We build small freestyle quadcopters that the pilot flies through a video link, and sell them through hobby dealers. Dealers want a ready-built craft that survives learners' crashes and that they can repair from parts on their own shelves.

1. Volume is 300 a year. Build cost, battery included, is at most €220.
2. It uses three-inch propellers with a 5 mm bore and 1306 motors, both held by dealers as spares. The motor foot takes four M2 screws on a 12 mm circle; the propeller stud is M5, available in either hand.
3. It runs on 11.1 V packs with an XT30 plug. The pilot changes packs in the field without tools.
4. Ready to fly with its pack, it weighs 165 g.
5. Full thrust is at least four times its weight, and a pack lasts three minutes of freestyle.
6. With propellers on, it goes into a case of 240 × 240 × 90 mm.
7. It withstands each of these without damage:
   - 40 N upward at any outer corner of its structure
   - 100 N from above, as when it lands upside down
   - 30 N straight back on the lens
   - a 40 N rearward pull on the battery lead
8. The pilot sees level ahead when the craft leans forward by 20 to 30 degrees.
9. Video goes out at 25 mW on 5.8 GHz. Control is on 2.4 GHz, with battery voltage sent back to the pilot.
10. A dealer can change one motor, or the electronics that drive it, and leave the other three alone.
11. It stands 60 °C in a parked car, with the pack removed.
12. The motors stop when the radio signal is lost. No battery lead can reach a turning propeller.
13. Settings are loaded by Micro-USB cable without taking anything apart.

The designer's answer:

**What the brief fixes**

Crashes size this craft. Full thrust is about 2.8 N per rotor, while a corner must take 40 N and the top 100 N. Mass, price and repair then pull against each other. Heights below count from the frame's top face.

**Layout**

1. **Rotors 140 mm apart in a square.** With 76 mm propellers this measures 140 + 76 = 216 mm, inside the 240 mm case. A 64 mm lane stays free between the discs for camera, pack and leads. At 110 mm the lane would shrink to 34 mm, and the battery lead could reach a disc.

2. **Pack below, electronics above.** A pack on top would take the upside-down landings and cover the receiver. Below, it takes upright landings, which are gentler. The craft stands on the strap under its pack, where a stone that pierces the cells can start a fire. So a 1 mm FR4 plate lies between pack and strap and ends 0.5 mm inside the pack's edges. Bonded to the strap, it stays on the craft when the pack is changed. It adds 2 g and 1 mm of height, and drop tests on stones must show whether it is thick enough.

3. **One-piece X frame.** Separate arms could be changed singly, but they need clamping plates and more screws, so more mass. The price is that a broken arm costs a whole frame.

**An arm that takes 40 N**

4. **3 mm carbon laminate, milled from woven sheet.** 7075-T6 aluminium costs less by the sheet and spares the cutters, but even with channels milled under its arms it would weigh 42 g instead of 29 g. The mass limit overrules the price.
   - Each arm is 11 mm wide at its waist and lies along the weave, where such sheet holds about 400 MPa. At 45° to the weave it would hold less than half of that.
   - The worst plain section lies about 43 mm out: 40 N × 77 mm on a section modulus of 18.8 mm³ gives about 164 MPa. Beside the sunk stack screws it is about the same, with more at the hole's edge.
   - The arms have no channels and no lightening holes. A channel 6 × 1.8 mm would cut the lower fibres and raise the stress to about 285 MPa; a 7 mm hole at the root would give 40 × 96 / 15 = 256 MPa, with more at its edge. Laminate breaks where metal would yield.

**Four rotors**

5. **Direct drive with 3100 rpm/V motors.** That constant equals 3.08 mN m per ampere. All four axes are alike:

| Per rotor | Value |
|---|---|
| Torque at full thrust, estimated | 0.022 N m |
| Motor, for seconds | 0.025 N m |
| Motor, continuous | 0.014 N m |
| Controller / motor limit | 12 A / 9 A |

   Torque follows thrust, so the continuous rating holds about 2.8 × 14/22 = 1.8 N. The motor's two 2 × 5 × 2.5 mm bearings guide the shaft; a washer and clip under the lower one carry the pull.

6. **M2 × 5 motor screws.** They enter the foot by 2 mm. A 6 mm screw would reach 3 mm, and the coils begin at 2.9 mm.

7. **Handed bullet nuts.** The stud's plain 5 mm foot centres the propeller, and the nut clamps it with 300 N. Two faces at 3.5 mm mean radius and a friction of 0.15 hold 0.3 N m, over ten times the motor's peak. Clockwise rotors (front left, rear right) get left-hand threads, so a slipping propeller tightens its nut. Black and plain finishes tell the hands apart.

**Electronics that a dealer can reach**

8. **One controller under each arm.** A single four-channel board would be neater, but one failure would scrap all four channels. Each 30 × 13 mm controller has a sleeve that insulates it from the frame, since carbon conducts, and leaves the solder pads at both ends open from below.

9. **A short stack on 20 × 20 mm centres.** The power board and flight controller sit between 4 mm spacings. The pod starts at 14.2 mm. M2 × 20 screws end 2.9 mm inside its inserts; 16 mm screws would stop 1.1 mm short of it. Nylon washers keep the screws standing when the pod is off.

10. **A three-cell 450 mAh, 80 C pack.** It gives 36 A; four motors at an estimated 7.6 A take 30 A. The XT30 carries 30 A, and 40 A briefly.

**Landing upside down**

11. **A printed hoop over the receiver.** Its crown is at 40.3 mm and the nuts end at 35.2 mm, so in a level inverted landing it touches before the nuts. Tilted by more than about 3°, the craft puts a nut down too. The video antenna reaches 37.1 mm, and a crown at 36.8 mm would let it strike the ground. Resting on this crown and the front nuts, the craft keeps it 1.2 mm off flat ground. The band is 2.6 mm thick and 9.3 mm deep at the crown. As an arch on 4.7 mm legs with pinned feet, which push outward with 21.9 N, it sees 50 N × 15.7 mm − 21.9 N × 20.4 mm = 338 N mm, or 32 MPa. PETG holds about 45 MPa and stays firm at 60 °C, where PLA softens.

12. **Receiver antennas laid back.** At 28° above level, their tips are 79 mm above the ground. Upright they would reach 114 mm and miss the case.

**Camera and battery lead**

13. **A seat fixed at 25°,** the middle of the required lean. An adjustable bracket would add pivots that a knock can shift. 30 N on the lens, 14.7 mm up, gives about 12 MPa across the seat's screw holes.

14. **An anchor for the battery lead.** A cable tie holds the lead to a printed saddle, so a pull goes to the stack screws and spares the solder joints. From tie to pack the plugged lead is 79 mm long; it would need 89 mm to touch a propeller.

15. **A strap and a rubber pad for the pack.** Where they cross the pack, supply leads hang 3.75 mm below the frame. The 4 mm pad keeps the pack off them, except when a hard landing squeezes the rubber, and fills the room between them. The drop tests must also show that the leads then neither dent the cells nor chafe; otherwise the pad must be thicker.

**Wires**

16. Three phase leads drop from each motor through the arm's end window and return along its underside under tape. A supply pair and a throttle wire rise through a slot near the centre. Slots and windows have 0.3 mm broken edges on both faces. Camera and receiver plug in at the edges of the flight controller, outside the stack.

**Making, at 300 a year**

- Frame: milled wet from both sides, with the arms along the weave; the edges of slots and windows sealed with thin epoxy.
- Pod, camera seat, lead anchor: filament-printed PETG, which needs no mould. Only the pod needs support, under its crown and in its notches.
- Nuts: turned from 6061-T6 hexagon bar.
- Pad: die-cut EPDM.
- Boards: FR4, etched, placed and reflowed.
- Pack plate: milled from 1 mm FR4 sheet.
- Bought: motors, propellers, camera with transmitter, receiver, pack, strap, plugs and fasteners.

**Assembly**

1. Thread the strap through the frame. Push the stack screws up; add seat, anchor and washers.
2. Fit the power board; solder and tie the battery lead.
3. On each arm, fit motor, controller and lead tape, and solder the leads.
4. Add spacers, flight controller, spacers, then the pod with its receiver. Tighten from below.
5. Plug in the receiver; bond the camera and plug it in. Stick on the pad.
6. Test motor order, direction and signal loss without propellers.
7. Fit propellers and nuts. Bond the pack plate to the strap and fit the pack.

To change a motor, peel off its lead tape, unsolder three leads at its controller and undo four screws, all from below. To change a controller, unsolder its six leads and part its bond.

**Check against the brief**

1. Cost: not costed. Untooled prints and catalogue motors and propellers serve it; the carbon frame and lighter parts that the mass calls for work against it. Parts and labour have to be priced at 300 a year, against the €220, before release.
2. Propellers and motors: met, with a 5 mm bore, four M2 screws on a 12 mm circle and M5 studs in both hands.
3. Packs: met, by strap and XT30.
4. Mass: missed. Frame 29 g, motors 48 g, pack 40 g, propellers 6 g, camera and receiver 7 g make 130 g; the rest, pack plate included, brings it to about 164 g, before wires and the components on the boards. The 1 g left can't cover wires, components and a lead band, so lighter bought parts have to be found, and they raise the cost.
5. Thrust: to be tested. 11.2 N against 1.61 N is 7.0 times on a fresh pack, and about 4.4 times at the continuous rating; wires and components lower both a little. Three minutes allows a mean of 7.2 A from 80% of the pack; a hover takes an estimated 5 A. To be tested.
6. Case: met, 216 × 216 × 80 mm.
7. Loads: the arm's plain sections meet 40 N by calculation, at 164 of about 400 MPa. The stress at the edge of its sunk screw hole has yet to be worked out, and a corner has yet to be loaded to 40 N. Hoop and seat have margin on paper, but prints vary across their layers; the anchor's bar between its posts still has to be calculated. They are to be tested, together with the camera, its bond and the tie's grip on the lead. So is a tilted inverted landing, which loads a motor's bearings through its nut. At rest upside down on flat ground, crown and front nuts keep the video antenna 1.2 mm clear. Hoop and arms give in a landing and narrow that gap, so it is to be tested under load too.
8. View: met, 25°.
9. Radio: met by the bought units' ratings. The carbon frame shades the antennas from some directions, so range is to be tested.
10. Repair: met, since each motor and each controller comes off alone.
11. 60 °C: to be tested, with the prints clamped.
12. Lead reach: missed. This pack's lead stays 10 mm short of a propeller, but a spare pack with a lead 10 mm longer could touch one, so dealers have to stock packs with the short lead. Pilots will buy others, so a hook-and-loop band on the lead anchor must gather plug, slack and balance lead behind the pack. Its place and length have to be worked out, and tried with the longest leads on sale. Signal loss: to be tested on every craft.
13. USB: met with a socket at the flight controller's left edge. A 12 mm notch in the pod's foot clears the 10.6 mm plug.

Three weak spots remain. The video antenna clears only flat ground, so an inverted landing on stones or in grass can bend it. The phase leads hang bare below the motor pads and, but for 10 mm of tape, run bare under the arms, where grass can catch them. The receiver antennas are 65 mm long and the rear propellers turn about 51 mm from their roots, so an antenna that a crash bends aside can be cut. All three stay open: the video antenna needs a guard or a higher crown, the phase leads a cover along their bare length, and the receiver antennas must be shorter than 50 mm. None of this is in the model yet.

The model that follows doesn't yet have the lead band or the lighter bought parts. Both must be in and tested, and the pack plate proved by its drop tests, before any craft is sold: without the band and a plate that holds, people could be hurt, and without the lighter parts the craft misses your brief.

design.py (build123d, millimetres) builds the pieces and their assembly, and ends with product, the parts list, where each made piece names the folder of its shop programs. Its other words: bodies: what moves as one, the first standing still; joins: how the copies of a body hold; joints: a tree, each at 0 in the pose drawn; flexible: thin and springy; cables: drawn only; order: each copy with the way it comes from, and how far; show: about six seconds of the product at work; in_place: wound, tied or threaded where it sits; yearly: how many are made in a year; spec: the ratings, loads, sizes and flows of such a product; drives: what moves each axis; tools: tool points with their payload; balances: it walks, flies, swims or balances. Part 1 of 2:

FILE: design.py
"""Three-inch FPV freestyle quadcopter with 1306 motors. The nose points to -y; the craft's left is +x."""
import math

from build123d import *


UP = (Align.CENTER, Align.CENTER, Align.MIN)
DOWN = (Align.CENTER, Align.CENTER, Align.MAX)

# Frame. Heights further down count from its top face; s runs along an arm from the centre.
FRAME_T = 3
MOTOR_PITCH = 140
MOTOR_S = MOTOR_PITCH / math.sqrt(2)
ARM_ANGLES = (-45, -135, 135, 45)  # front left, front right, rear right, rear left
WAIST_S, WAIST_W, WAIST_R = 62, 11, 240
PAD_D, PAD_BLEND = 19.5, 6
TIP_S, TIP_R, TIP_ANGLE = 122, 2, 19.5
WINDOW_S, WINDOW_L, WINDOW_W, WINDOW_R = 107.5, 11.5, 9.5, 1
CROTCH_R = 8  # between the front arms and between the rear arms
LUG_X, LUG_NECK_X, LUG_NECK_W, LUG_HEAD_X, LUG_HEAD_W, LUG_R = 24.3, 21.3, 4.6, 23, 6.4, 1.2
SLOT_X, SLOT_W, SLOT_L = (11, 15.2), 2.2, 8  # strap slots
WIRE_SLOT_S, WIRE_SLOT_L, WIRE_SLOT_W = 7.6, 7, 3  # one controller's leads rise through each
EDGE_BREAK = 0.3
M2_CLEAR, M2_PRINTED, LEAD_IN = 2.2, 2.4, 0.3
SUNK_HEAD_D, SINK_D = 2.24 * 2, 4.6  # ISO 10642 M2: the stack screws lie flush, away from the pack
FOOT_CIRCLE, RELIEF_D = 12, 5  # standard 1306 motor foot, 4 x M2 on a 12 mm circle
STACK_PITCH = 20  # standard 20 x 20 mm board pattern, M2
STACK = [(x * STACK_PITCH / 2, y * STACK_PITCH / 2) for y in (-1, 1) for x in (-1, 1)]

# Motor, bought as a unit
BELL_D, BELL_Z, RING_T, RING_H = 18, 2.9, 0.9, 7.9
CAP_H, CAP_T, CAP_WINDOWS = 2.8, 0.9, 6
SEAT_D, SEAT_Z = 9, 16
STUD_D, STUD_PITCH, STUD_L, PILOT_L = 5, 0.8, 11, 4.5  # M5 propeller stud; its plain foot, 5 h7, centres the hub
BASE_T, FOOT_D, TUBE_D, TUBE_H = 2.3, 4.2, 6, 11
STATOR_D, STATOR_H, STATOR_Z, TEETH, TOOTH_W = 13, 6, 4, 9, 1.3
COIL_IN, COIL_OUT, COIL_T = 3.8, 5.7, 0.65
POLES, AIR_GAP, MAGNET_ARC = 12, 0.2, 25
SHAFT_D, BEARING_D, BEARING_H = 2, 5, 2.5
BEARING_Z = (0.6, TUBE_H - BEARING_H)
WASHER_T, CLIP_T, GROOVE_D = 0.2, 0.4, 1.5
SHAFT_TOP = 20
LEAD_OUT_R, LEAD_OUT_Z = 5, 1.7

# Propeller 3 x 3 inch, three blades, bought balanced
BLADES, PROP_R, BLADE_CORNER_R = 3, 38, 2
HUB_D, HUB_H, HUB_BORE, HUB_EDGE_R = 13, 6, 5, 0.5  # the standard 5 mm bore, a push fit on the stud's pilot
HUB_POCKET_R, HUB_POCKET_W, HUB_POCKET_H, HUB_POCKET_ARC = 4.5, 1.3, 4, 60  # cored from below
CAMBER, TRAILING_EDGE = 0.05, 0.2
# radius, chord, blade angle, thickness, sweep toward the leading edge, height of the mid chord
BLADE_ROWS = [(3.5, 9.4, 29, 2, 0, 3), (10, 10, 29, 1.4, 0, 3), (17, 10.7, 27, 1, 0.1, 3), (24, 10.9, 25, 0.85, 0.2, 3.1),
              (31, 10.1, 22, 0.75, 0.1, 3.2), (38.5, 8, 19, 0.6, -0.3, 3.3)]
CW, CCW = -1, 1
ROTOR_HANDS = (CW, CCW, CW, CCW)
ROTOR_ANGLES = (54, 83, 15, 56)

# Bullet nut. It clamps the hub with 300 N, whose friction carries over ten times the motor's peak; a slipping propeller tightens it.
NUT_AF, NUT_H, NUT_HEX_H = 8, 13.2, 2.5
NUT_R = 4.65
NUT_NOSE_R, NUT_NOSE_ANGLE = 2.4, 22
NUT_THREAD_L, NUT_DRILL_D, NUT_DRILL_L, NUT_CHAMFER = 6.5, 4.2, 7.9, 0.3  # blind M5 thread

# Board stack
BOARD_W, BOARD_R = 27, 3.5
HEADER_NETS = (("M2", "M1"), ("VBAT", "+5V"), ("GND", "GND"), ("M3", "M4"))  # outer and inner pin of each row, from the front
SPACER_D, SPACER_H = 5.5, 4
RETAINER_D, RETAINER_T = 4.5, 0.4  # nylon washers that grip the stack screws and keep them standing
POST_H = SPACER_H - RETAINER_T
POWER_T, FLIGHT_T = 1.2, 1
POWER_Z = SPACER_H
FLIGHT_Z = POWER_Z + POWER_T + SPACER_H
POD_Z = FLIGHT_Z + FLIGHT_T + SPACER_H
STACK_SCREW_L, MOTOR_SCREW_L = 20, 5
INSERT_D, INSERT_L, INSERT_HOLE_L = 3, 3, 3.8  # the insert is drawn at its hole's size, without the knurl that melts into the wall
FEED_S, FEED_SIDE, SIGNAL_S = WIRE_SLOT_S, 1.9, 5.9  # pads of one controller on the power board, in its arm's axes
WIRE_DRILL, SIGNAL_DRILL, MAIN_DRILL = 1.3, 0.7, 2.2
MAIN_PADS = ((0.2, 10.8), (4.5, 10.8))  # plus, minus
CAP_AT, CAP_PITCH, CAP_D, CAP_L, CAP_RISE = (-5, 11.4), 2.5, 6.3, 11, 1  # 220 uF capacitor
HEADER_AT, HEADER_PITCH, HEADER_BASE, HEADER_DRILL = (-9.7, 0), 1.27, 1, 0.65
SOCKET_H, PIN_TOP = 2.2, 3.5  # the pins enter 1.7 mm, and the spacers alone set the distance between the boards
SH_PITCH, SH_THICK, SH_DEEP, SH_MATED, SH_GRIP = 1, 2.9, 4.25, 6.3, 0.03  # JST SH plugs and sockets
SH_MOUTH = BOARD_W / 2 - 0.5  # the sockets open at the flight controller's edges, and the plugs stand out for the fingers
CAMERA_SIDE, RECEIVER_SIDE = -90, 180  # turned from the front: the right edge and the rear edge
USB_W, USB_H, USB_DEEP, USB_OUT = 7.5, 2.5, 5, 0.5  # Micro-USB socket; it stands out over the left edge, so that the plug's body clears the board

# Wires, and the anchor behind the stack that grips the battery lead and beds the capacitor
MAIN_WIRE, FEED_WIRE, PHASE_WIRE, THIN_WIRE = 2.3, 1.6, 1.2, 0.8  # silicone wire of 18, 22, 24 and 30 AWG
ANCHOR_T, ANCHOR_REAR, CRADLE_L, CRADLE_W, CRADLE_H = 2.4, 23, 3.5, 5.4, 4.4
SADDLE_X, SADDLE_W = (MAIN_PADS[0][0] + MAIN_PADS[1][0]) / 2, MAIN_PADS[1][0] - MAIN_PADS[0][0] + MAIN_WIRE
SADDLE_FRONT, SADDLE_REAR = 14, 33
TIE_Y, TIE_W, TIE_T, TIE_PLAY = 29.5, 2.5, 1, 0.4
LEAD_TAPE_S, LEAD_TAPE_L, LEAD_TAPE_T = 75, 10, 0.2

# Speed controllers, one under each arm. The sleeve covers the parts and leaves the pads at both ends free; the wires land on the face that looks down.
ESC_S, ESC_L, ESC_W, ESC_T, ESC_R = 40, 30, 13, 1, 1
ESC_PAD_X, ESC_FEED_Y, ESC_PHASE_PITCH = 13.2, 3.9, 4
SLEEVE_T, SLEEVE_L, SLEEVE_OVER, SLEEVE_UNDER, SLEEVE_R = 0.3, 23, 1.75, 1.35, 1.3
ESC_TOP = -FRAME_T - SLEEVE_T - SLEEVE_OVER

# Pod
HOOP_D, HOOP_T, HOOP_H = 34, 2.6, 26.1  # upside down, the crown and the front nuts keep the video antenna off the ground
HOOP_FOOT_Y, HOOP_CROWN_Y, HOOP_REAR_Y = -5, 0, 9.3
DECK_FRONT, DECK_REAR, DECK_T, DECK_R = -16, 13.5, 4.4, 3.5
TRAY_W, TRAY_H, TRAY_FRONT = 22.4, 1.2, -12
NOTCH_W, NOTCH_H = 12, 2  # in both feet: the left clears the 10.6 x 8.5 body of a Micro-USB plug, the right the fingers at the camera's plug

# Receiver
RECEIVER_W, RECEIVER_FRONT, RECEIVER_REAR, RECEIVER_H, RECEIVER_BAND_Y = 21, -11, 8, 4.6, -3.7
TAPE_T = 0.5
RECEIVER_Z = POD_Z + DECK_T + TAPE_T
AERIAL_X, AERIAL_Z, AERIAL_L, AERIAL_BARE, AERIAL_BOW = 7.5, 2.6, 65, 31, 0.8  # 31 mm is a quarter wave at 2.4 GHz
AERIAL_D, AERIAL_CORE_D = 1.2, 0.8
AERIAL_SPREAD, AERIAL_RISE = 29, 28

# Camera with its transmitter, and its seat
CAMERA_Y, CAMERA_Z, CAMERA_TILT = -39.3, 5, 25
CAMERA_W, CAMERA_H, CAMERA_DEEP, CAMERA_WALL = 21, 13.8, 12.5, 1
CAMERA_HEEL = (4.6, 2.4)
BOARD_FACE, TRANSMITTER_FACE = 0.8, 7.6  # behind the case's front edge
LENS_D, LENS_L, LENS_Z, GLASS_D = 10, 9, 6.5, 3.6
LENS_RIBS, LENS_RIB_D, LENS_RIB_W, LENS_RIB_PITCH = 3, 8.6, 0.8, 1.4
BUTTON_AT, BUTTON_D, CAMERA_LEAD_X = (6.6, 6), 4.4, 2.5
MAST_AT, MAST_H = (-2.6, 5.5), 11
LOBES, LOBE_R, LOBE_ARC, LOBE_LEAN, LOBE_TURN, LOBE_WIRE = 3, 13, 105, 45, 14, 0.7  # 13 mm is a quarter wave at 5.8 GHz
SEAT_W, SEAT_FLOOR, SEAT_LIP, SEAT_LIP_T = 21.5, 1.6, 0.8, 3
SEAT_BACK_H, SEAT_BACK_T, SEAT_TAIL_T = 8, 2, POST_H

# Pack, pad, strap and plug
PACK_W, PACK_L, PACK_H, PACK_R, PACK_Y = 18, 60, 17, 1.5, 9  # three cells, 450 mAh, set aft to balance the camera
GRIP_T, GRIP_R = 4, 1
GRIP_QUARTER = [(8.8, 2.8), (2.8, 2.8), (2.8, 7.5), (8.8, 17)]  # a cross that fills the room between the controllers' leads
GRIP_HALF = GRIP_QUARTER + [(-x, y) for x, y in GRIP_QUARTER[::-1]]
GRIP_CORNERS = GRIP_HALF + [(-x, -y) for x, y in GRIP_HALF]
PACK_TOP = -FRAME_T - GRIP_T
PLATE_T, PLATE_IN = 1, 0.5  # hard plate between pack and strap, against stones; it ends this far inside the pack's edges
STRAP_W, STRAP_T = 6, 1
EYE_W, EYE_SLIT_L, EYE_SLIT_W = 10, 4, 1.2  # with its slit the eye is 7 long, and goes over the lug's head like a buttonhole
TAIL_Z, TAIL_L, TAIL_HEADING, TAIL_RISE = -10, 43, 31, 15
XT30_W, XT30_T, XT30_L, XT30_PINS = 10.2, 5.2, 10, 5  # XT30 plug pair
# From the tie to the pack the plugged lead is 79 long, and drawn straight it would need 89 to touch a propeller.
PLUG_AT, PLUG_WAY, PLUG_ACROSS = (5.5, 57, 3), (-5 / 13, 0, -12 / 13), (12 / 13, 0, -5 / 13)
PACK_LEAD_X, PACK_LEAD_Z = 0, -14
BALANCE_AT = (-1, 47, -21)

FRAME_TOP = 2 * STRAP_T + PLATE_T + PACK_H - PACK_TOP  # the craft stands on its strap
TOP = Pos(0, 0, FRAME_TOP)
ARMS = [TOP * Rot(0, 0, a) for a in ARM_ANGLES]
MOTORS = [arm * Pos(MOTOR_S, 0, 0) for arm in ARMS]
ROTORS = [motor * Rot(0, 0, turn - a) for motor, turn, a in zip(MOTORS, ROTOR_ANGLES, ARM_ANGLES)]
CAMERA = TOP * Pos(0, CAMERA_Y, CAMERA_Z) * Rot(-CAMERA_TILT, 0, 0)
PLUG = TOP * Plane(PLUG_AT, x_dir=PLUG_ACROSS, z_dir=PLUG_WAY).location
CAMERA_SOCKET, RECEIVER_SOCKET = (TOP * Rot(0, 0, side) * Pos(0, SH_DEEP - SH_MOUTH, FLIGHT_Z + FLIGHT_T + SH_THICK / 2) * Rot(90, 0, 0) for side in (CAMERA_SIDE, RECEIVER_SIDE))


def polar(radius, degrees):
    return radius * math.cos(math.radians(degrees)), radius * math.sin(math.radians(degrees))


def turned(point, degrees):
    return tuple(Vector(*point).rotate(Axis.Z, degrees))[:2]


FEET = [polar(FOOT_CIRCLE / 2, 45 + 90 * k) for k in range(4)]
FEED_PADS = [(turned((FEED_S, FEED_SIDE), a), turned((FEED_S, -FEED_SIDE), a)) for a in ARM_ANGLES]  # plus, minus
SIGNAL_PADS = [polar(SIGNAL_S, a) for a in ARM_ANGLES]
ESC_FEED_PADS = ((-ESC_PAD_X, ESC_FEED_Y), (-ESC_PAD_X, -ESC_FEED_Y))  # plus, minus
ESC_SIGNAL_PAD = (-ESC_PAD_X, 0)
ESC_PHASE_PADS = [(ESC_PAD_X, k * ESC_PHASE_PITCH) for k in (-1, 0, 1)]


# ---------------------------------------------------------------- made pieces

def arm_outline():
    """One arm along +x: a waisted beam, the motor pad and the pointed guard."""
    with BuildSketch() as arm:
        with Locations((MOTOR_S / 2, 0)):
            Rectangle(MOTOR_S, 3 * WAIST_W)
        with Locations([(WAIST_S, side * (WAIST_R + WAIST_W / 2)) for side in (1, -1)]):
            Circle(WAIST_R, mode=Mode.SUBTRACT)
        with Locations((MOTOR_S, 0)):
            Circle(PAD_D / 2)
        dx, dy = polar(TIP_R, 90 - TIP_ANGLE)
        nose, root = TIP_S - TIP_R + dx, MOTOR_S + PAD_D / 4
        half = dy + (nose - root) * math.tan(math.radians(TIP_ANGLE))
        with BuildLine():
            Polyline((nose, dy), (root, half), (root, -half), (nose, -dy))
            ThreePointArc((nose, -dy), (TIP_S, 0), (nose, dy))
        make_face()
        fillet([v for v in arm.vertices() if abs(math.hypot(v.X - MOTOR_S, v.Y) - PAD_D / 2) < 0.01 and abs(v.Y) > 1], PAD_BLEND)
    return arm.sketch


def make_frame():
    arm = arm_outline()
    with BuildPart() as frame:
        with BuildSketch() as plate:
            with PolarLocations(0, 4, 45):
                add(arm)
            fillet([v for v in plate.vertices() if abs(v.X) < 0.01], CROTCH_R)
            lug = [(LUG_NECK_X, LUG_NECK_W / 2), (LUG_HEAD_X, LUG_HEAD_W / 2), (LUG_X, LUG_HEAD_W / 2)]
            side = [(x, -y) for x, y in lug] + lug[::-1]
            Polygon(*side, *[(-x, -y) for x, y in side], align=None)  # a hook for the strap on each side
            fillet([v for v in plate.vertices() if abs(abs(v.Y) - LUG_NECK_W / 2) < 0.01], LUG_R)
            fillet([v for v in plate.vertices() if abs(abs(v.X) - LUG_X) < 0.01], LUG_R / 2)
        extrude(amount=-FRAME_T)
        with BuildSketch() as openings:
            with PolarLocations(0, 4, 45):
                Polygon((WINDOW_S, -WINDOW_W / 2), (WINDOW_S + WINDOW_L, 0), (WINDOW_S, WINDOW_W / 2), align=None)
            fillet(openings.vertices(), WINDOW_R)
            with PolarLocations(WIRE_SLOT_S, 4, 45):
                SlotOverall(WIRE_SLOT_L, WIRE_SLOT_W, rotation=90)
            with Locations([(side * x, 0) for x in SLOT_X for side in (1, -1)]):
                SlotOverall(SLOT_L, SLOT_W, rotation=90)
        extrude(amount=-FRAME_T, mode=Mode.SUBTRACT)
        underside, *_, top = frame.faces().sort_by(Axis.Z)
        chamfer(top.edges() + underside.inner_wires().edges(), EDGE_BREAK)  # on both faces where a lead or the strap passes
        with BuildSketch():
            with PolarLocations(MOTOR_S, 4, 45):
                Circle(RELIEF_D / 2)
                with Locations(FEET):
                    Circle(M2_CLEAR / 2)
        extrude(amount=-FRAME_T, mode=Mode.SUBTRACT)
        with Locations(Plane((0, 0, -FRAME_T), z_dir=(0, 0, -1))), Locations(STACK):
            CounterSinkHole(M2_CLEAR / 2, SINK_D / 2, FRAME_T, 90)
    return frame.part


def nut_profile():
    """Shoulder, nose tangent point and tip of the bullet, as (r, z), and the radius of its flank."""
    r, z = polar(NUT_NOSE_R, NUT_NOSE_ANGLE)
    nose = (r, NUT_H - NUT_NOSE_R + z)
    dr, dz = NUT_R - nose[0], nose[1] - NUT_HEX_H
    nr, nz = polar(1, NUT_NOSE_ANGLE)
    return (NUT_R, NUT_HEX_H), nose, (0, NUT_H), (dr ** 2 + dz ** 2) / (2 * (dz * nz - dr * nr))


def bullet_nut():
    shoulder, nose, tip, flank = nut_profile()
    point = NUT_DRILL_D / 2 / math.tan(math.radians(59))
    with BuildPart() as nut:
        with BuildSketch(Plane.XZ):
            with BuildLine():
                Polyline(tip, (0, NUT_DRILL_L + point), (NUT_DRILL_D / 2, NUT_DRILL_L), (NUT_DRILL_D / 2, NUT_THREAD_L), (STUD_D / 2, NUT_THREAD_L),
                         (STUD_D / 2, NUT_CHAMFER), (STUD_D / 2 + NUT_CHAMFER, 0), (NUT_R - 2 * NUT_CHAMFER, 0), (NUT_R, 2 * NUT_CHAMFER), shoulder)
                RadiusArc(shoulder, nose, -flank)
                RadiusArc(nose, tip, -NUT_NOSE_R)
            make_face()
        revolve(axis=Axis.Z)
        with BuildSketch():
            RegularPolygon(NUT_AF / 2, 6, major_radius=False)
        extrude(amount=NUT_H, mode=Mode.INTERSECT)
    return nut.part


def make_nut_left_hand():
    return bullet_nut()


def make_nut_right_hand():
    return bullet_nut()


def make_pod():
    r, inner = HOOP_D / 2, HOOP_D / 2 - HOOP_T
    with BuildPart() as pod:
        with BuildSketch(Plane.XZ.offset(-HOOP_REAR_Y)):  # roll hoop
            for radius, foot, mode in ((r, 0, Mode.ADD), (inner, DECK_T, Mode.SUBTRACT)):
                with BuildLine():
                    Polyline((-radius, HOOP_H - r), (-radius, foot), (radius, foot), (radius, HOOP_H - r))
                    ThreePointArc((radius, HOOP_H - r), (0, HOOP_H - r + radius), (-radius, HOOP_H - r))
                make_face(mode=mode)
        extrude(amount=HOOP_REAR_Y - HOOP_FOOT_Y)
        with BuildSketch(Plane.YZ):  # its front leans back
            Polygon((HOOP_FOOT_Y, 0), (2 * HOOP_CROWN_Y - HOOP_FOOT_Y, 2 * HOOP_H), (HOOP_FOOT_Y, 2 * HOOP_H), align=None)
        extrude(amount=HOOP_D, both=True, mode=Mode.SUBTRACT)
        chamfer([e for e in pod.edges() if e.geom_type != GeomType.LINE and e.bounding_box().max.Z > HOOP_H - 0.1] +
                [e for e in pod.edges().filter_by(GeomType.LINE) if abs(e.center().X) > r - 0.01 and e.bounding_box().size.Z > 1], 0.4)
        with BuildSketch():  # deck
            with Locations((0, (DECK_FRONT + DECK_REAR) / 2)):
                RectangleRounded(2 * inner, DECK_REAR - DECK_FRONT, DECK_R)
        extrude(amount=DECK_T)
        with BuildSketch(Plane.XY.offset(DECK_T)):  # side walls of the receiver's tray
            with Locations([(side * (inner + TRAY_W / 2) / 2, (TRAY_FRONT + HOOP_REAR_Y) / 2) for side in (1, -1)]):
                Rectangle(inner - TRAY_W / 2, HOOP_REAR_Y - TRAY_FRONT)
        extrude(amount=TRAY_H)
        with Locations((r, 0, 0), (-r, 0, 0)):
            Box(2 * HOOP_T, NOTCH_W, NOTCH_H, align=UP, mode=Mode.SUBTRACT)
        with Locations(STACK):  # blind holes for the inserts
            Cylinder(INSERT_D / 2, INSERT_HOLE_L, align=UP, mode=Mode.SUBTRACT)
    return pod.part


def on_camera(y, z):
    """A point of the camera's side view in the frame's y and z."""
    dy, dz = turned((y, z), -CAMERA_TILT)
    return CAMERA_Y + dy, CAMERA_Z + dz


def make_camera_seat():
    slope = math.radians(CAMERA_TILT)
    lip, chin = on_camera(-SEAT_LIP, 0), on_camera(-SEAT_LIP, -SEAT_LIP_T)
    heel = on_camera(CAMERA_DEEP, (SEAT_FLOOR - CAMERA_Z + CAMERA_DEEP * math.sin(slope)) / math.cos(slope))
    crest = on_camera(CAMERA_DEEP + SEAT_BACK_T, SEAT_BACK_H)
    tail = -STACK_PITCH / 2
    with BuildPart() as seat:
        with BuildSketch(Plane.YZ):
            Polygon(lip, chin, (chin[0] + chin[1], 0), (tail, 0), (tail, SEAT_TAIL_T), (crest[0] + 2.5, SEAT_TAIL_T), crest, on_camera(CAMERA_DEEP, SEAT_BACK_H),
                    heel, on_camera((CAMERA_Z - SEAT_FLOOR) / math.sin(slope), 0), align=None)
        extrude(amount=SEAT_W / 2, both=True)
        with BuildSketch():  # round front corners
            with Locations((0, chin[0] / 2)):
                RectangleRounded(SEAT_W, -chin[0], 2.5)
        extrude(amount=2 * SEAT_BACK_H, mode=Mode.INTERSECT)
        with Locations(STACK[:2]):  # its two posts are the stack's lowest front spacers
            Cylinder(SPACER_D / 2, POST_H, align=UP)
            with Locations(Rot(180, 0, 0)):
                CounterSinkHole(M2_PRINTED / 2, M2_PRINTED / 2 + LEAD_IN, POST_H, 90)
    return seat.part


def make_lead_anchor():
    left, right, front = CAP_AT[0] - CRADLE_W / 2, SADDLE_X + SADDLE_W / 2, STACK_PITCH / 2
    with BuildPart() as anchor:
        with BuildSketch():
            with Locations((0, front)):
                Rectangle(STACK_PITCH, SPACER_D - 1.5)
            with Locations((left, front)):
                Rectangle(right - left, ANCHOR_REAR - front, align=(Align.MIN, Align.MIN))
        extrude(amount=ANCHOR_T)
        with Locations((SADDLE_X, (SADDLE_FRONT + SADDLE_REAR) / 2)):  # saddle under the lead, with a tunnel for the tie
            Box(SADDLE_W, SADDLE_REAR - SADDLE_FRONT, POWER_Z + POWER_T, align=UP)
        with Locations((SADDLE_X, TIE_Y, ANCHOR_T)):
            Box(SADDLE_W, TIE_W + TIE_PLAY, TIE_T + TIE_PLAY, align=UP, mode=Mode.SUBTRACT)
        with BuildSketch(Plane.XZ.offset(-ANCHOR_REAR)):  # the capacitor's cradle
            with Locations((CAP_AT[0], CRADLE_H / 2)):
                Rectangle(CRADLE_W, CRADLE_H)
            with Locations((CAP_AT[0], POWER_Z + POWER_T + CAP_RISE)):
                Circle(CAP_D / 2 + 0.1, mode=Mode.SUBTRACT)
        extrude(amount=CRADLE_L)
        with Locations(STACK[2:]):  # its two posts are the stack's lowest rear spacers
            Cylinder(SPACER_D / 2, POST_H, align=UP)
            with Locations(Rot(180, 0, 0)):
                CounterSinkHole(M2_PRINTED / 2, M2_PRINTED / 2 + LEAD_IN, POST_H, 90)
    return anchor.part


def make_grip_pad():
    with BuildPart() as pad:
        with BuildSketch() as outline:
            Polygon(*GRIP_CORNERS, align=None)
            fillet(outline.vertices(), GRIP_R)
        extrude(amount=GRIP_T)
    return pad.part


def make_pack_plate():
    with BuildPart() as plate:
        Box(PACK_W - 2 * PLATE_IN, PACK_L - 2 * PLATE_IN, PLATE_T, align=DOWN)
        fillet(plate.edges().filter_by(Axis.Z), PACK_R)
        chamfer(plate.faces().sort_by(Axis.Z)[0].edges(), EDGE_BREAK)  # where the strap bends round it
    return plate.part


def make_power_board():
    with BuildPart() as board:
        with BuildSketch():
            RectangleRounded(BOARD_W, BOARD_W, BOARD_R)
            for spots, d in ((STACK, M2_CLEAR), (MAIN_PADS, MAIN_DRILL), ([p for pair in FEED_PADS for p in pair], WIRE_DRILL), (SIGNAL_PADS, SIGNAL_DRILL),
                             ([(CAP_AT[0] + side * CAP_PITCH / 2, CAP_AT[1]) for side in (1, -1)], SIGNAL_DRILL)):
                with Locations(*spots):
                    Circle(d / 2, mode=Mode.SUBTRACT)
            with Locations(HEADER_AT), GridLocations(HEADER_PITCH, HEADER_PITCH, 2, 4):
                Circle(HEADER_DRILL / 2, mode=Mode.SUBTRACT)
        extrude(amount=POWER_T)
    return board.part


def make_flight_controller():
    with BuildPart() as board:
        with BuildSketch():
            RectangleRounded(BOARD_W, BOARD_W, BOARD_R)
            with Locations(STACK):
                Circle(M2_CLEAR / 2, mode=Mode.SUBTRACT)
        extrude(amount=FLIGHT_T)
    return board.part


def make_speed_controller():
    with BuildPart() as board:
        with BuildSketch():
            RectangleRounded(ESC_L, ESC_W, ESC_R)
            with Locations(*ESC_FEED_PADS, *ESC_PHASE_PADS):
                Circle(WIRE_DRILL / 2, mode=Mode.SUBTRACT)
            with Locations(ESC_SIGNAL_PAD):
                Circle(SIGNAL_DRILL / 2, mode=Mode.SUBTRACT)
        extrude(amount=ESC_T)
    return board.part


# ---------------------------------------------------------------- the propellers

CHORD_STATIONS = ((0.02, 0.39), (0.1, 0.78), (0.3, 1), (0.6, 0.76), (0.85, 0.34), (1, 0))  # share of the chord from the leading edge, share of the thickness


def blade_point(row, share, off, hand):
    """A point (y, z) that lies off a blade's mean line. The leading edge is the high one."""
    _, chord, angle, _, sweep, height = row
    y, z = turned((chord * (0.5 - share), 4 * CAMBER * chord * share * (1 - share) + off), angle)
    return hand * (y + sweep), z + height


def blade(hand):
    """A cambered section with a round nose and a thin trailing edge, lofted out to a blunt tip with round corners."""
    _, chord, angle, _, sweep, _ = BLADE_ROWS[-1]
    half = polar(chord / 2, angle)[0]
    with BuildPart() as lofted:
        for row in BLADE_ROWS:
            back, face = ([blade_point(row, share, side * max(row[3] * full, TRAILING_EDGE) / 2, hand) for share, full in CHORD_STATIONS] for side in (1, -1))
            with BuildSketch(Plane.YZ.offset(row[0])):
                with BuildLine():
                    Spline(*back[::-1], blade_point(row, 0, 0, hand), *face)
                    Line(face[-1], back[-1])
                make_face()
        loft()
        with BuildSketch() as tip:
            with Locations((0, hand * sweep)):
                Polygon((0, -PROP_R / 2), (PROP_R, -half + 0.4), (PROP_R, half - 0.4), (0, PROP_R / 2), align=None)
            fillet(tip.vertices().group_by(Axis.X)[-1], BLADE_CORNER_R)
        extrude(amount=HUB_H, mode=Mode.INTERSECT)
    return lofted.part


def propeller(hand):
    one = blade(hand)
    with BuildPart() as prop:
        add(tube(HUB_D, HUB_BORE, HUB_H))
        chamfer(prop.edges().filter_by(GeomType.CIRCLE).sort_by(SortBy.RADIUS)[:2], LEAD_IN)
        fillet(prop.edges().filter_by(GeomType.CIRCLE).sort_by(SortBy.RADIUS)[-2:], HUB_EDGE_R)
        with PolarLocations(0, BLADES):
            add(one)
        with BuildSketch():
            for k in range(BLADES):
                with BuildLine(mode=Mode.PRIVATE):
                    arc = CenterArc((0, 0), HUB_POCKET_R, 360 / BLADES * k - HUB_POCKET_ARC / 2, HUB_POCKET_ARC)
                SlotArc(arc, HUB_POCKET_W)
        extrude(amount=HUB_POCKET_H, mode=Mode.SUBTRACT)
    return prop.part


def make_propeller_cw():
    return propeller(CW)


def make_propeller_ccw():
    return propeller(CCW)


# ---------------------------------------------------------------- the motor

def tube(outside, inside, height, z=0):
    with BuildPart() as ring:
        with BuildSketch(Plane.XY.offset(z)):
            Circle(outside / 2)
            Circle(inside / 2, mode=Mode.SUBTRACT)
        extrude(amount=height)
    return ring.part


def make_motor_base():
    with BuildPart() as base:
        with BuildSketch():
            for angle in (45, -45):
                Rectangle(FOOT_CIRCLE, FOOT_D - 1, rotation=angle)
            with Locations(FEET):
                Circle(FOOT_D / 2)
                Circle(1, mode=Mode.SUBTRACT)
        extrude(amount=BASE_T)
        Cylinder(TUBE_D / 2 + 0.4, STATOR_Z, align=UP)  # shoulder under the stator
        Cylinder(TUBE_D / 2, TUBE_H, align=UP)
        Cylinder(BEARING_D / 2 - 0.4, TUBE_H, align=UP, mode=Mode.SUBTRACT)
        Cylinder(BEARING_D / 2, BEARING_Z[0] + BEARING_H, align=UP, mode=Mode.SUBTRACT)
        with Locations((0, 0, BEARING_Z[1])):
            Cylinder(BEARING_D / 2, BEARING_H, align=UP, mode=Mode.SUBTRACT)
    return base.part


def make_motor_stator():
    with BuildPart() as stack:
        with BuildSketch(Plane.XY.offset(STATOR_Z)):
            Circle(STATOR_D / 2)
            Circle(STATOR_D / 2 - 0.45, mode=Mode.SUBTRACT)  # pole shoes
            with PolarLocations(STATOR_D / 2, TEETH, 180 / TEETH):
                Rectangle(2, 1, mode=Mode.SUBTRACT)
            with PolarLocations((STATOR_D + TUBE_D) / 4, TEETH):
                Rectangle((STATOR_D - TUBE_D) / 2 - 0.4, TOOTH_W)
            Circle(COIL_IN - 0.1)
            Circle(TUBE_D / 2, mode=Mode.SUBTRACT)
        extrude(amount=STATOR_H)
    return stack.part


def make_motor_windings():
    head = STATOR_Z - BELL_Z
    with BuildPart() as coil:
        with BuildSketch(Plane.YZ.offset(COIL_IN)):
            with Locations((0, STATOR_Z + STATOR_H / 2)):
                RectangleRounded(TOOTH_W + 2 * COIL_T, STATOR_H + 2 * head, 1.1)
                Rectangle(TOOTH_W, STATOR_H, mode=Mode.SUBTRACT)
        extrude(amount=COIL_OUT - COIL_IN)
    with BuildPart() as windings:
        with PolarLocations(0, TEETH):
            add(coil.part)
        add(tube(2 * COIL_IN + 1.6, 2 * COIL_IN + 0.6, 0.5, BELL_Z + 0.2))  # links between the coils
        with Locations((LEAD_OUT_R - 0.3, 0, LEAD_OUT_Z - 0.6)):  # where the three leads leave
            Box(0.6, 3.6, BELL_Z - LEAD_OUT_Z + 1, align=UP)
    return windings.part


def make_bearing_outer_ring():
    return tube(BEARING_D, SHAFT_D + 0.95, BEARING_H)  # with its shields


def make_bearing_inner_ring():
    return tube(SHAFT_D + 0.85, SHAFT_D, BEARING_H)


def make_motor_shaft():
    groove = BEARING_Z[0] - WASHER_T - CLIP_T
    with BuildPart() as shaft:
        with Locations((0, 0, SHAFT_TOP)):
            Cylinder(SHAFT_D / 2, SHAFT_TOP - groove + 0.7, align=DOWN)
        chamfer(shaft.edges().filter_by(GeomType.CIRCLE), 0.2)
        add(tube(SHAFT_D + 1, GROOVE_D, CLIP_T, groove), mode=Mode.SUBTRACT)
    return shaft.part


def make_motor_washer():
    return tube(SHAFT_D + 0.85, SHAFT_D, WASHER_T)


def make_motor_clip():
    with BuildPart() as clip:
        add(tube(4, GROOVE_D, CLIP_T))
        with Locations((1.5, 0, 0)):
            Box(3, 1.2, CLIP_T, align=UP, mode=Mode.SUBTRACT)
    return clip.part


def make_motor_ring():
    with BuildPart() as ring:
        add(tube(BELL_D, BELL_D - 2 * RING_T, RING_H, BELL_Z))
        chamfer(ring.edges().group_by(Axis.Z)[0], 0.2)
    return ring.part


def make_motor_magnet():
    with BuildPart() as magnet:
        with BuildSketch(Plane.XZ):
            with Locations((STATOR_D / 2 + AIR_GAP, STATOR_Z - 0.25)):
                Rectangle(BELL_D / 2 - RING_T - STATOR_D / 2 - AIR_GAP, STATOR_H + 0.5, align=(Align.MIN, Align.MIN))
        revolve(axis=Axis.Z, revolution_arc=MAGNET_ARC)
    return magnet.part


def motor_bell():
    rim, r = BELL_Z + RING_H, BELL_D / 2
    crown = rim + CAP_H
    with BuildPart() as bell:
        with BuildSketch(Plane.XZ):
            Polygon((SHAFT_D / 2, TUBE_H), (SHAFT_D / 2 + 0.4, TUBE_H), (SHAFT_D, crown - CAP_T), (SEAT_D / 2, crown - CAP_T), (r - RING_T - 0.5, rim + 0.6),
                    (r - RING_T - 0.5, rim - 0.5), (r - RING_T, rim - 0.5), (r - RING_T, rim), (r, rim), (r, rim + 0.5), (r - 0.9, rim + 1.4), (SEAT_D / 2, crown),
                    (SEAT_D / 2, SEAT_Z), (STUD_D / 2, SEAT_Z), (STUD_D / 2, SEAT_Z + STUD_L - 0.5), (STUD_D / 2 - 0.5, SEAT_Z + STUD_L), (0, SEAT_Z + STUD_L),
                    (0, SHAFT_TOP), (SHAFT_D / 2, SHAFT_TOP), align=None)
        revolve(axis=Axis.Z)
        with BuildSketch(Plane.XY.offset(rim)):  # cooling windows
            with PolarLocations(6.1, CAP_WINDOWS):
                SlotOverall(4.4, 2.4, rotation=90)
        extrude(amount=CAP_H, mode=Mode.SUBTRACT)
    return bell.part


def make_motor_bell_cw():
    return motor_bell()


def make_motor_bell_ccw():
    return motor_bell()


# ---------------------------------------------------------------- the camera unit, in its own axes: origin at the lower front edge

def make_camera_case():
    with BuildPart() as case:
        with BuildSketch(Plane.XZ):
            with Locations((0, CAMERA_H / 2)):
                RectangleRounded(CAMERA_W, CAMERA_H, 1.2)
        extrude(amount=-CAMERA_DEEP)
        fillet(case.faces().sort_by(Axis.Y)[0].edges(), 0.4)
        with BuildSketch(Plane.YZ):
            Polygon((CAMERA_DEEP - CAMERA_HEEL[0], 0), (CAMERA_DEEP, 0), (CAMERA_DEEP, CAMERA_HEEL[1]), align=None)
        extrude(amount=CAMERA_W, both=True, mode=Mode.SUBTRACT)
        with Locations((0, 0, CAMERA_H / 2)):
            Box(CAMERA_W - 2 * CAMERA_WALL, TRANSMITTER_FACE + 1, CAMERA_H - 2 * CAMERA_WALL, align=(Align.CENTER, Align.MIN, Align.CENTER), mode=Mode.SUBTRACT)
        for spot, d in ((BUTTON_AT, BUTTON_D), (MAST_AT, 2.2)):
            with Locations((*spot, CAMERA_H)):
                Cylinder(d / 2, CAMERA_WALL, align=DOWN, mode=Mode.SUBTRACT)
    return case.part


def make_camera_board():
    with BuildPart() as board:
        with BuildSketch(Plane.XZ.offset(-BOARD_FACE)):
            with Locations((0, CAMERA_H / 2)):
                Rectangle(CAMERA_W - 2 * CAMERA_WALL, CAMERA_H - 2 * CAMERA_WALL)
        extrude(amount=-1)
        with BuildSketch(Plane.XZ.offset(-BOARD_FACE)):  # chips and solder pins round the lens
            with Locations((-7, LENS_Z - 1.5), (7, LENS_Z)):
                Rectangle(2.6, 2.6)
            with Locations((0, CAMERA_H - 2 * CAMERA_WALL)), GridLocations(1.6, 1, 10, 1):
                Rectangle(0.7, 0.9)
            with Locations((7, 3), (-7, 8.8)), GridLocations(1.2, 1, 3, 1):
                Rectangle(0.6, 1.2)
        extrude(amount=0.6)
    return board.part


def make_transmitter_board():
    with BuildPart() as board:
        with BuildSketch(Plane.XZ.offset(-TRANSMITTER_FACE)):
            with Locations((0, CAMERA_H / 2)):
                Rectangle(CAMERA_W - 2 * CAMERA_WALL, CAMERA_H - 2 * CAMERA_WALL)
        extrude(amount=-1)
        with BuildSketch(Plane.XZ.offset(-TRANSMITTER_FACE)):  # shield can
            with Locations((0, CAMERA_H / 2 - 1)):
                Rectangle(11, 8)
        extrude(amount=1.6)
        with BuildSketch(Plane.XZ.offset(-TRANSMITTER_FACE)):  # pin strips to the camera board
            with Locations((0, CAMERA_H / 2 - 1)), GridLocations(15.5, 1, 2, 1):
                Rectangle(1.5, 5)
        extrude(amount=TRANSMITTER_FACE - BOARD_FACE - 1)
    return board.part


def make_camera_lens():
    r = LENS_D / 2
    with BuildPart() as lens:
        with BuildSketch():
            Polygon((0, BOARD_FACE), (0, 1.4 - LENS_L), (GLASS_D / 2, 1.4 - LENS_L), (GLASS_D / 2, 0.8 - LENS_L), (r - 2, 0.6 - LENS_L), (r - 2, 0.3 - LENS_L), (r - 1, -LENS_L),
                    (r - 0.4, -LENS_L), (r, 0.4 - LENS_L), (r, 2.6 - LENS_L), (r - 1.3, 3.2 - LENS_L), (r - 1.3, BOARD_FACE), align=None)
            with Locations((LENS_RIB_D / 4, -3.4)), GridLocations(1, LENS_RIB_PITCH, 1, LENS_RIBS):  # ribs round the barrel
                Rectangle(LENS_RIB_D / 2, LENS_RIB_W)
        revolve(axis=Axis.Y)
        with Locations((0, BOARD_FACE, 0)):  # holder over the sensor
            Box(LENS_D - 1, 2.4, LENS_D - 1, align=(Align.CENTER, Align.MAX, Align.CENTER))
    return lens.part


def make_camera_glass():
    with BuildPart() as glass:
        with BuildSketch():
            with BuildLine():
                Polyline((0, 0.1 - LENS_L), (0, 1.4 - LENS_L), (GLASS_D / 2, 1.4 - LENS_L), (GLASS_D / 2, 0.8 - LENS_L))
                TangentArc((0, 0.1 - LENS_L), (GLASS_D / 2, 0.8 - LENS_L), tangent=(1, 0))
            make_face()
        revolve(axis=Axis.Y)
    return glass.part


def make_camera_button():
    with BuildPart() as button:
        Cylinder(BUTTON_D / 2, CAMERA_WALL, align=DOWN)
        Cylinder(BUTTON_D / 2 - 0.7, 0.5, align=UP)
        fillet(button.edges().group_by(Axis.Z)[-1], 0.3)
    return button.part


def make_antenna_mast():
    with BuildPart() as mast:
        with BuildSketch(Plane.XZ):
            Polygon((0, -CAMERA_WALL), (1.1, -CAMERA_WALL), (1.1, 0), (2.3, 0), (2.3, 2.5), (1.8, 6), (1.2, 7), (1.2, MAST_H - 1.2), (0, MAST_H - 1.2), align=None)
        revolve(axis=Axis.Z)
    return mast.part


def make_antenna_cloverleaf():
    bend = 0.9
    back = math.degrees(math.asin(bend / (LOBE_R - bend)))
    leg = math.sqrt((LOBE_R - bend) ** 2 - bend ** 2)
    with BuildPart() as lobe:
        with BuildLine() as path:
            Line((0.6, 0), (leg, 0))
            RadiusArc((leg, 0), polar(LOBE_R, back), -bend)
            RadiusArc(polar(LOBE_R, back), polar(LOBE_R, LOBE_ARC - back), -LOBE_R)
            RadiusArc(polar(LOBE_R, LOBE_ARC - back), polar(leg, LOBE_ARC), -bend)
            Line(polar(leg, LOBE_ARC), polar(1, LOBE_ARC))
        with BuildSketch(Plane.YZ.offset(0.6)):
            Circle(LOBE_WIRE / 2)
        sweep(path=path.wire())
    with BuildPart() as leaf:
        Cylinder(1.5, 2.4)  # soldered hub
        with PolarLocations(0, LOBES):
            add(lobe.part.rotate(Axis.X, LOBE_LEAN))
    return leaf.part


# ---------------------------------------------------------------- receiver, plugs, pack and fasteners

def aerial_place(side):
    flat, rise = polar(1, AERIAL_RISE)
    way = Vector(*polar(flat, 90 - side * AERIAL_SPREAD), rise)
    return Plane((side * AERIAL_X, RECEIVER_REAR - 0.8, AERIAL_Z), x_dir=way.cross(Vector(0, 0, -side)), z_dir=way).location


def make_receiver_antenna():
    with BuildPart() as aerial:
        with BuildLine(Plane.XZ, mode=Mode.PRIVATE):
            bow = ThreePointArc((0, 0), (AERIAL_BOW, AERIAL_L / 2), (0, AERIAL_L))
        bare = 1 - AERIAL_BARE / AERIAL_L
        for start, end, d in ((0, bare, AERIAL_D), (bare - 0.02, 1, AERIAL_CORE_D)):
            with BuildSketch(Plane(bow @ start, z_dir=bow % start)):
                Circle(d / 2)
            sweep(path=bow.trim(start, end))
    return aerial.part


def make_receiver():
    aerial = make_receiver_antenna()
    with BuildPart() as receiver:
        for front, rear, high in ((RECEIVER_FRONT, RECEIVER_BAND_Y, RECEIVER_H), (RECEIVER_BAND_Y, RECEIVER_REAR, RECEIVER_H + 0.4)):  # sleeve, and tape over the antenna plugs
            with BuildSketch(Plane.XZ.offset(-rear)):
                with Locations((0, high / 2)):
                    RectangleRounded(RECEIVER_W, high, 1.2)
            extrude(amount=rear - front)
        fillet(receiver.faces().sort_by(Axis.Y)[0].edges(), 0.7)
        with Locations((0, (RECEIVER_FRONT + RECEIVER_BAND_Y) / 2, RECEIVER_H)):  # the radio chip shows through the sleeve
            Box(5, 4, 0.25, align=UP)
        with Locations(aerial_place(-1), aerial_place(1)):
            add(aerial, mode=Mode.SUBTRACT)
    return receiver.part


def make_receiver_tape():
    with BuildPart() as tape:
        with Locations((1, (RECEIVER_FRONT + RECEIVER_REAR) / 2)):
            Box(RECEIVER_W - 5, RECEIVER_REAR - RECEIVER_FRONT - 2, TAPE_T, align=UP)
    return tape.part


def make_controller_sleeve():
    high = SLEEVE_UNDER + ESC_T + SLEEVE_OVER
    with BuildPart() as sleeve:
        with BuildSketch(Plane.YZ):
            with Locations((0, high / 2 - SLEEVE_UNDER)):
                RectangleRounded(ESC_W + 2 * SLEEVE_T, high + 2 * SLEEVE_T, SLEEVE_R + SLEEVE_T)
                RectangleRounded(ESC_W, high, SLEEVE_R, mode=Mode.SUBTRACT)
        extrude(amount=SLEEVE_L / 2, both=True)
    return sleeve.part


def sh_socket(ways):
    """JST SH socket, its mouth toward +z."""
    with BuildPart() as socket:
        Box(ways * SH_PITCH + 2, SH_THICK, SH_DEEP, align=UP)
        with Locations((0, 0, 1.2)):
            Box(ways * SH_PITCH + 0.8, SH_THICK - 1, SH_DEEP, align=UP, mode=Mode.SUBTRACT)
            with Locations((0, SH_THICK / 2 - 0.5, 0)):  # keyway
                Box(0.6, 0.5, SH_DEEP, align=UP, mode=Mode.SUBTRACT)
    return socket.part


def sh_plug(ways):
    with BuildPart() as plug:
        with Locations((0, 0, 1.2)):
            Box(ways * SH_PITCH + 0.8 + SH_GRIP, SH_THICK - 1, SH_DEEP - 1.2, align=UP)
            with Locations((0, SH_THICK / 2 - 0.5, 0)):  # key
                Box(0.6, 0.5, SH_DEEP - 1.2, align=UP)
        with Locations((0, 0, SH_DEEP)):
            Box(ways * SH_PITCH + 2, SH_THICK - 0.3, SH_MATED - SH_DEEP, align=UP)
    return plug.part


def make_camera_socket():
    return sh_socket(2)


def make_camera_plug():
    return sh_plug(2)


def make_receiver_socket():
    return sh_socket(4)


def make_receiver_plug():
    return sh_plug(4)


def make_usb_socket():
    """Micro-USB socket, its mouth toward +x."""
    with BuildPart() as socket:
        Box(USB_DEEP, USB_W, USB_H, align=(Align.MAX, Align.CENTER, Align.MIN))
        with Locations((0, 0, USB_H / 2)):
            Box(USB_DEEP - 1, USB_W - 0.6, USB_H - 0.6, align=(Align.MAX, Align.CENTER, Align.CENTER), mode=Mode.SUBTRACT)
        with Locations((-0.8, 0, USB_H / 2 + 0.3)):  # tongue with the contacts
            Box(USB_DEEP - 1.6, 3.6, 0.6, align=(Align.MAX, Align.CENTER, Align.CENTER))
    return socket.part


def make_stack_header():
    with BuildPart() as header:
        Box(3.4, 4 * HEADER_PITCH, HEADER_BASE, align=UP)
        with Locations((0, 0, -POWER_T - 0.6)), GridLocations(HEADER_PITCH, HEADER_PITCH, 2, 4):
            Box(0.4, 0.4, POWER_T + 0.6 + PIN_TOP, align=UP)
    return header.part


def make_stack_socket():
    with BuildPart() as socket:
        Box(3.1, 4 * HEADER_PITCH + 0.4, SOCKET_H, align=DOWN)
        with GridLocations(HEADER_PITCH, HEADER_PITCH, 2, 4):
            Box(0.4, 0.4, SOCKET_H, align=DOWN, mode=Mode.SUBTRACT)
    return socket.part


def make_capacitor():
    """Lying behind the power board; the origin is between its legs on the board's top."""
    reach, high = BOARD_W / 2 - CAP_AT[1] + 1, CAP_RISE
    with BuildPart() as capacitor:
        with BuildSketch(Plane.XZ.offset(-reach)):
            with Locations((0, high)):
                Circle(CAP_D / 2)
        extrude(amount=-CAP_L)
        fillet(capacitor.edges().filter_by(GeomType.CIRCLE), 0.5)
        for x in (-CAP_PITCH / 2, CAP_PITCH / 2):
            with BuildLine() as leg:
                FilletPolyline((x, 0, -POWER_T - 0.4), (x, 0, high), (x, reach + 0.5, high), radius=0.7)
            with BuildSketch(Plane.XY.offset(-POWER_T - 0.4)):
                with Locations((x, 0)):
                    Circle(0.3)
            sweep(path=leg.wire())
    return capacitor.part


def xt30_outline(shrink):
    """Square at the plus pin and round at the minus pin, so that it goes in one way only."""
    with BuildSketch() as outline:
        RectangleRounded(XT30_W - 2 * shrink, XT30_T - 2 * shrink, 0.6)
        with Locations((XT30_W / 2, 0)):
            Rectangle(XT30_T, XT30_T, mode=Mode.SUBTRACT)
        with Locations((XT30_W / 2 - XT30_T / 2, 0)):
            Circle(XT30_T / 2 - shrink)
    return outline.sketch


def make_battery_plug():
    with BuildPart() as plug:
        extrude(xt30_outline(0), amount=XT30_L, dir=(0, 0, -1))
        chamfer(plug.faces().sort_by(Axis.Z)[0].edges(), 0.4)
        extrude(xt30_outline(0.6), amount=5.5, dir=(0, 0, -1), mode=Mode.SUBTRACT)
        with Locations((0, 0, -5.5)), GridLocations(XT30_PINS, 1, 2, 1):
            Cylinder(1, 5, align=UP)
    return plug.part


def make_battery_socket():
    with BuildPart() as socket:
        extrude(xt30_outline(0), amount=XT30_L - 3, dir=(0, 0, 1))
        chamfer(socket.faces().sort_by(Axis.Z)[-1].edges(), 0.4)
        extrude(xt30_outline(0.6), amount=5.5, dir=(0, 0, -1))
        with GridLocations(XT30_PINS, 1, 2, 1):
            Cylinder(1, 5.5, align=DOWN, mode=Mode.SUBTRACT)
    return socket.part


def make_balance_plug():
    with BuildPart() as plug:  # JST XH, 4 ways
        Box(12.3, 7.5, 4.1)
        with Locations((0, 0, 2.05)), GridLocations(7.5, 1, 2, 1):
            Box(0.8, 6, 0.6, align=UP)
    return plug.part


def make_battery():
    with BuildPart() as pack:
        Box(PACK_W, PACK_L, PACK_H, align=DOWN)
        fillet(pack.edges(), PACK_R)
    return pack.part

def make_strap():
    """From its eye on the right lug it crosses the frame's top, drops through the left inner slot and goes round the pack to the right inner slot.
    There it turns back over the web, and sticks to itself down the right side, under the pack and up the left side: a lap of 49 x 6."""
    t, side, floor, under = STRAP_T, PACK_W / 2, PACK_TOP - PACK_H - PLATE_T, -FRAME_T
    eye, corner = -LUG_NECK_X, floor + 2 * PLATE_T + PACK_R  # it lies against the pack's sides just above their rounded edge
    (inner, web_in), (web_out, outer) = ((x - SLOT_W / 2, x + SLOT_W / 2) for x in SLOT_X)
    share = (TAIL_Z - corner) / (under - corner)
    left, right = (side + t + share * (x - side) for x in (inner, web_in - t))  # the first layer's outer face where the lap ends
    with BuildPart() as strap:
        with BuildSketch(Plane.XZ) as band:
            Polygon((eye, under - t), (t - outer, under - t), (t - outer, t), (-web_out - t, t), (-web_out - t, under - 0.3), (-right - t, TAIL_Z - 0.3), (-side - 2 * t, corner),
                    (-side - 2 * t, floor - 2 * t), (side + 2 * t, floor - 2 * t), (side + 2 * t, corner), (left + t, TAIL_Z), (left, TAIL_Z), (inner + t, under), (inner + t, t),
                    (-side / 2, t), (t - web_in, 2 * t), (-outer, 2 * t), (-outer, under), (eye, under), align=None)
            Polygon((-side, floor), (side, floor), (side, corner), (inner, under), (inner, 0), (-side / 2, 0), (t - web_in, t), (t - web_in, under), (-side, corner), align=None, mode=Mode.SUBTRACT)
            Polygon((-right, TAIL_Z), (-web_in, under), (-web_in, 0), (-web_out, 0), (-web_out, under), align=None, mode=Mode.SUBTRACT)
            for z, radius in ((floor, PLATE_IN - 0.1), (floor - 2 * t, PLATE_IN + 2 * t - 0.1)):
                fillet([v for v in band.vertices() if abs(v.Y - z) < 0.01], radius)
        extrude(amount=STRAP_W / 2, both=True)
        with BuildSketch(Plane.XY.offset(under)):  # the eye, folded under the lug
            Polygon((eye, -EYE_W / 2), (eye + 2 * t, -EYE_W / 2), (-outer, -STRAP_W / 2), (-outer, STRAP_W / 2), (eye + 2 * t, EYE_W / 2), (eye, EYE_W / 2), align=None)
        extrude(amount=-t)
        with BuildSketch(Plane.YZ.offset(eye)) as loop:
            with Locations((0, under)):
                Rectangle(EYE_W, FRAME_T + 2 * t, align=(Align.CENTER, Align.MIN))
                fillet(loop.vertices().group_by(Axis.Y)[-1], 2.5)
                Rectangle(LUG_NECK_W + 0.4, FRAME_T, align=(Align.CENTER, Align.MIN), mode=Mode.SUBTRACT)
        extrude(amount=t)
        with Locations((eye, 0, under)):
            Box(2 * EYE_SLIT_L, EYE_SLIT_W, t, align=DOWN, mode=Mode.SUBTRACT)
        with BuildSketch(Plane.XY * (Pos(left + t, -1.2, TAIL_Z - t / 2) * Rot(0, 0, TAIL_HEADING) * Rot(0, -TAIL_RISE, 0))):  # the tail to pull it by
            with Locations((TAIL_L / 2 - 0.4, 0)):
                SlotOverall(TAIL_L, STRAP_W)
        extrude(amount=t)
    return strap.part


def make_cable_tie():
    """Round the battery lead and the anchor's saddle."""
    low, high = ANCHOR_T + TIE_T + TIE_PLAY, POWER_Z + POWER_T + MAIN_WIRE
    with BuildPart() as tie:
        with BuildSketch(Plane.XZ) as loop:
            with Locations((0, (low + high) / 2)):
                RectangleRounded(SADDLE_W + 2 * TIE_T, high - low + 2 * TIE_T, TIE_T)
                Rectangle(SADDLE_W, high - low, mode=Mode.SUBTRACT)
            fillet([v for v in loop.vertices() if abs(v.Y - high) < 0.01 and abs(v.X) < SADDLE_W / 2 + 0.01], MAIN_WIRE / 2)
        extrude(amount=TIE_W / 2, both=True)
        with Locations((-SADDLE_W / 2, 0, (low + high) / 2)):  # ratchet head
            Box(3.6, 4.4, 4.2, align=(Align.MAX, Align.CENTER, Align.CENTER))
    return tie.part


def make_lead_tape():
    """Across an arm's underside, round the three phases."""
    across, deep = 3 * PHASE_WIRE + 0.2, PHASE_WIRE + 0.1
    with BuildPart() as tape:
        Box(LEAD_TAPE_L, WAIST_W, LEAD_TAPE_T, align=DOWN)
        Box(LEAD_TAPE_L, across + 2 * LEAD_TAPE_T, deep + LEAD_TAPE_T, align=DOWN)
        Box(LEAD_TAPE_L, across, deep, align=DOWN, mode=Mode.SUBTRACT)
    return tape.part


def make_spacer():
    with BuildPart() as spacer:
        add(tube(SPACER_D, M2_CLEAR, SPACER_H))
        chamfer(spacer.edges().filter_by(GeomType.CIRCLE).sort_by(SortBy.RADIUS)[:2], LEAD_IN)
    return spacer.part


def make_retaining_washer():
    return tube(RETAINER_D, 2, RETAINER_T)


def make_insert():
    return tube(INSERT_D, 2, INSERT_L, -INSERT_L)


def make_motor_screw():
    """ISO 4762 M2."""
    with BuildPart() as screw:
        Cylinder(1.9, 2, align=UP)
        Cylinder(1, MOTOR_SCREW_L, align=DOWN)
        chamfer(screw.edges().group_by(Axis.Z)[0] + screw.edges().group_by(Axis.Z)[-1], 0.2)
        with BuildSketch(Plane.XY.offset(2)):
            RegularPolygon(0.75, 6, major_radius=False)
        extrude(amount=-1.1, mode=Mode.SUBTRACT)
    return screw.part


def make_stack_screw():
    """ISO 10642 M2."""
    with BuildPart() as screw:
        Cone(1, SUNK_HEAD_D / 2, SUNK_HEAD_D / 2 - 1, align=DOWN)
        Cylinder(1, STACK_SCREW_L, align=DOWN)
        chamfer(screw.edges().group_by(Axis.Z)[0], 0.2)
        with BuildSketch():
            RegularPolygon(0.65, 6, major_radius=False)
        extrude(amount=-0.85, mode=Mode.SUBTRACT)
    return screw.part


if __name__ == "__main__":
    base, stator, windings, outer_ring, inner_ring = make_motor_base(), make_motor_stator(), make_motor_windings(), make_bearing_outer_ring(), make_bearing_inner_ring()
    shaft, washer, clip, ring, magnet = make_motor_shaft(), make_motor_washer(), make_motor_clip(), make_motor_ring(), make_motor_magnet()
    bell_cw, bell_ccw, propeller_cw, propeller_ccw = make_motor_bell_cw(), make_motor_bell_ccw(), make_propeller_cw(), make_propeller_ccw()
    nut_left, nut_right, motor_screw, stack_screw = make_nut_left_hand(), make_nut_right_hand(), make_motor_screw(), make_stack_screw()
    controller, sleeve, spacer, insert, aerial = make_speed_controller(), make_controller_sleeve(), make_spacer(), make_insert(), make_receiver_antenna()
    clockwise, anticlockwise = ([rotor for rotor, hand in zip(ROTORS, ROTOR_HANDS) if hand == way] for way in (CW, CCW))
    lead_tape, retainer = make_lead_tape(), make_retaining_washer()
    spacers = [(*p, z) for z in (POWER_Z + POWER_T, FLIGHT_Z + FLIGHT_T) for p in STACK]
    assembly = Compound(children=[
        TOP * make_frame(),  # Frame-1
        *[motor * base for motor in MOTORS],  # Motor base
        *[motor * stator for motor in MOTORS],  # Motor stator
        *[motor * windings for motor in MOTORS],  # Motor windings
        *[motor * Pos(0, 0, z) * outer_ring for motor in MOTORS for z in BEARING_Z],  # Bearing outer ring
        *[rotor * Pos(0, 0, z) * inner_ring for rotor in ROTORS for z in BEARING_Z],  # Bearing inner ring
        *[rotor * shaft for rotor in ROTORS],  # Motor shaft
        *[rotor * Pos(0, 0, BEARING_Z[0] - WASHER_T) * washer for rotor in ROTORS],  # Motor washer
        *[rotor * Pos(0, 0, BEARING_Z[0] - WASHER_T - CLIP_T) * clip for rotor in ROTORS],  # Motor clip
        *[rotor * ring for rotor in ROTORS],  # Motor ring
        *[rotor * Rot(0, 0, 360 / POLES * k) * magnet for rotor in ROTORS for k in range(POLES)],  # Motor magnet
        *[rotor * bell_cw for rotor in clockwise],  # Motor bell CW
        *[rotor * bell_ccw for rotor in anticlockwise],  # Motor bell CCW
        *[motor * Pos(*foot, -FRAME_T) * Rot(180, 0, 0) * motor_screw for motor in MOTORS for foot in FEET],  # Motor screw
        *[rotor * Pos(0, 0, SEAT_Z) * propeller_cw for rotor in clockwise],  # Propeller CW
        *[rotor * Pos(0, 0, SEAT_Z) * propeller_ccw for rotor in anticlockwise],  # Propeller CCW
        *[rotor * Pos(0, 0, SEAT_Z + HUB_H) * nut_left for rotor in clockwise],  # Nut left hand
        *[rotor * Pos(0, 0, SEAT_Z + HUB_H) * nut_right for rotor in anticlockwise],  # Nut right hand
        *[arm * Pos(ESC_S, 0, ESC_TOP - ESC_T) * controller for arm in ARMS],  # Speed controller
        *[arm * Pos(ESC_S, 0, ESC_TOP - ESC_T) * sleeve for arm in ARMS],  # Controller sleeve
        *[arm * Pos(LEAD_TAPE_S, 0, -FRAME_T) * lead_tape for arm in ARMS],  # Lead tape
        TOP * make_camera_seat(),  # Camera seat-1
        TOP * make_lead_anchor(),  # Lead anchor-1
        TOP * Pos(SADDLE_X, TIE_Y, 0) * make_cable_tie(),  # Cable tie-1
        *[TOP * Pos(*p, POST_H) * retainer for p in STACK],  # Retaining washer
        *[TOP * Pos(*p) * spacer for p in spacers],  # Spacer
        TOP * Pos(0, 0, POWER_Z) * make_power_board(),  # Power board-1
        TOP * Pos(*CAP_AT, POWER_Z + POWER_T) * make_capacitor(),  # Capacitor-1
        TOP * Pos(*HEADER_AT, POWER_Z + POWER_T) * make_stack_header(),  # Stack header-1
        TOP * Pos(*HEADER_AT, FLIGHT_Z) * make_stack_socket(),  # Stack socket-1
        TOP * Pos(0, 0, FLIGHT_Z) * make_flight_controller(),  # Flight controller-1
        TOP * Pos(BOARD_W / 2 + USB_OUT, 0, FLIGHT_Z + FLIGHT_T) * make_usb_socket(),  # USB socket-1
        CAMERA_SOCKET * make_camera_socket(),  # Camera socket-1
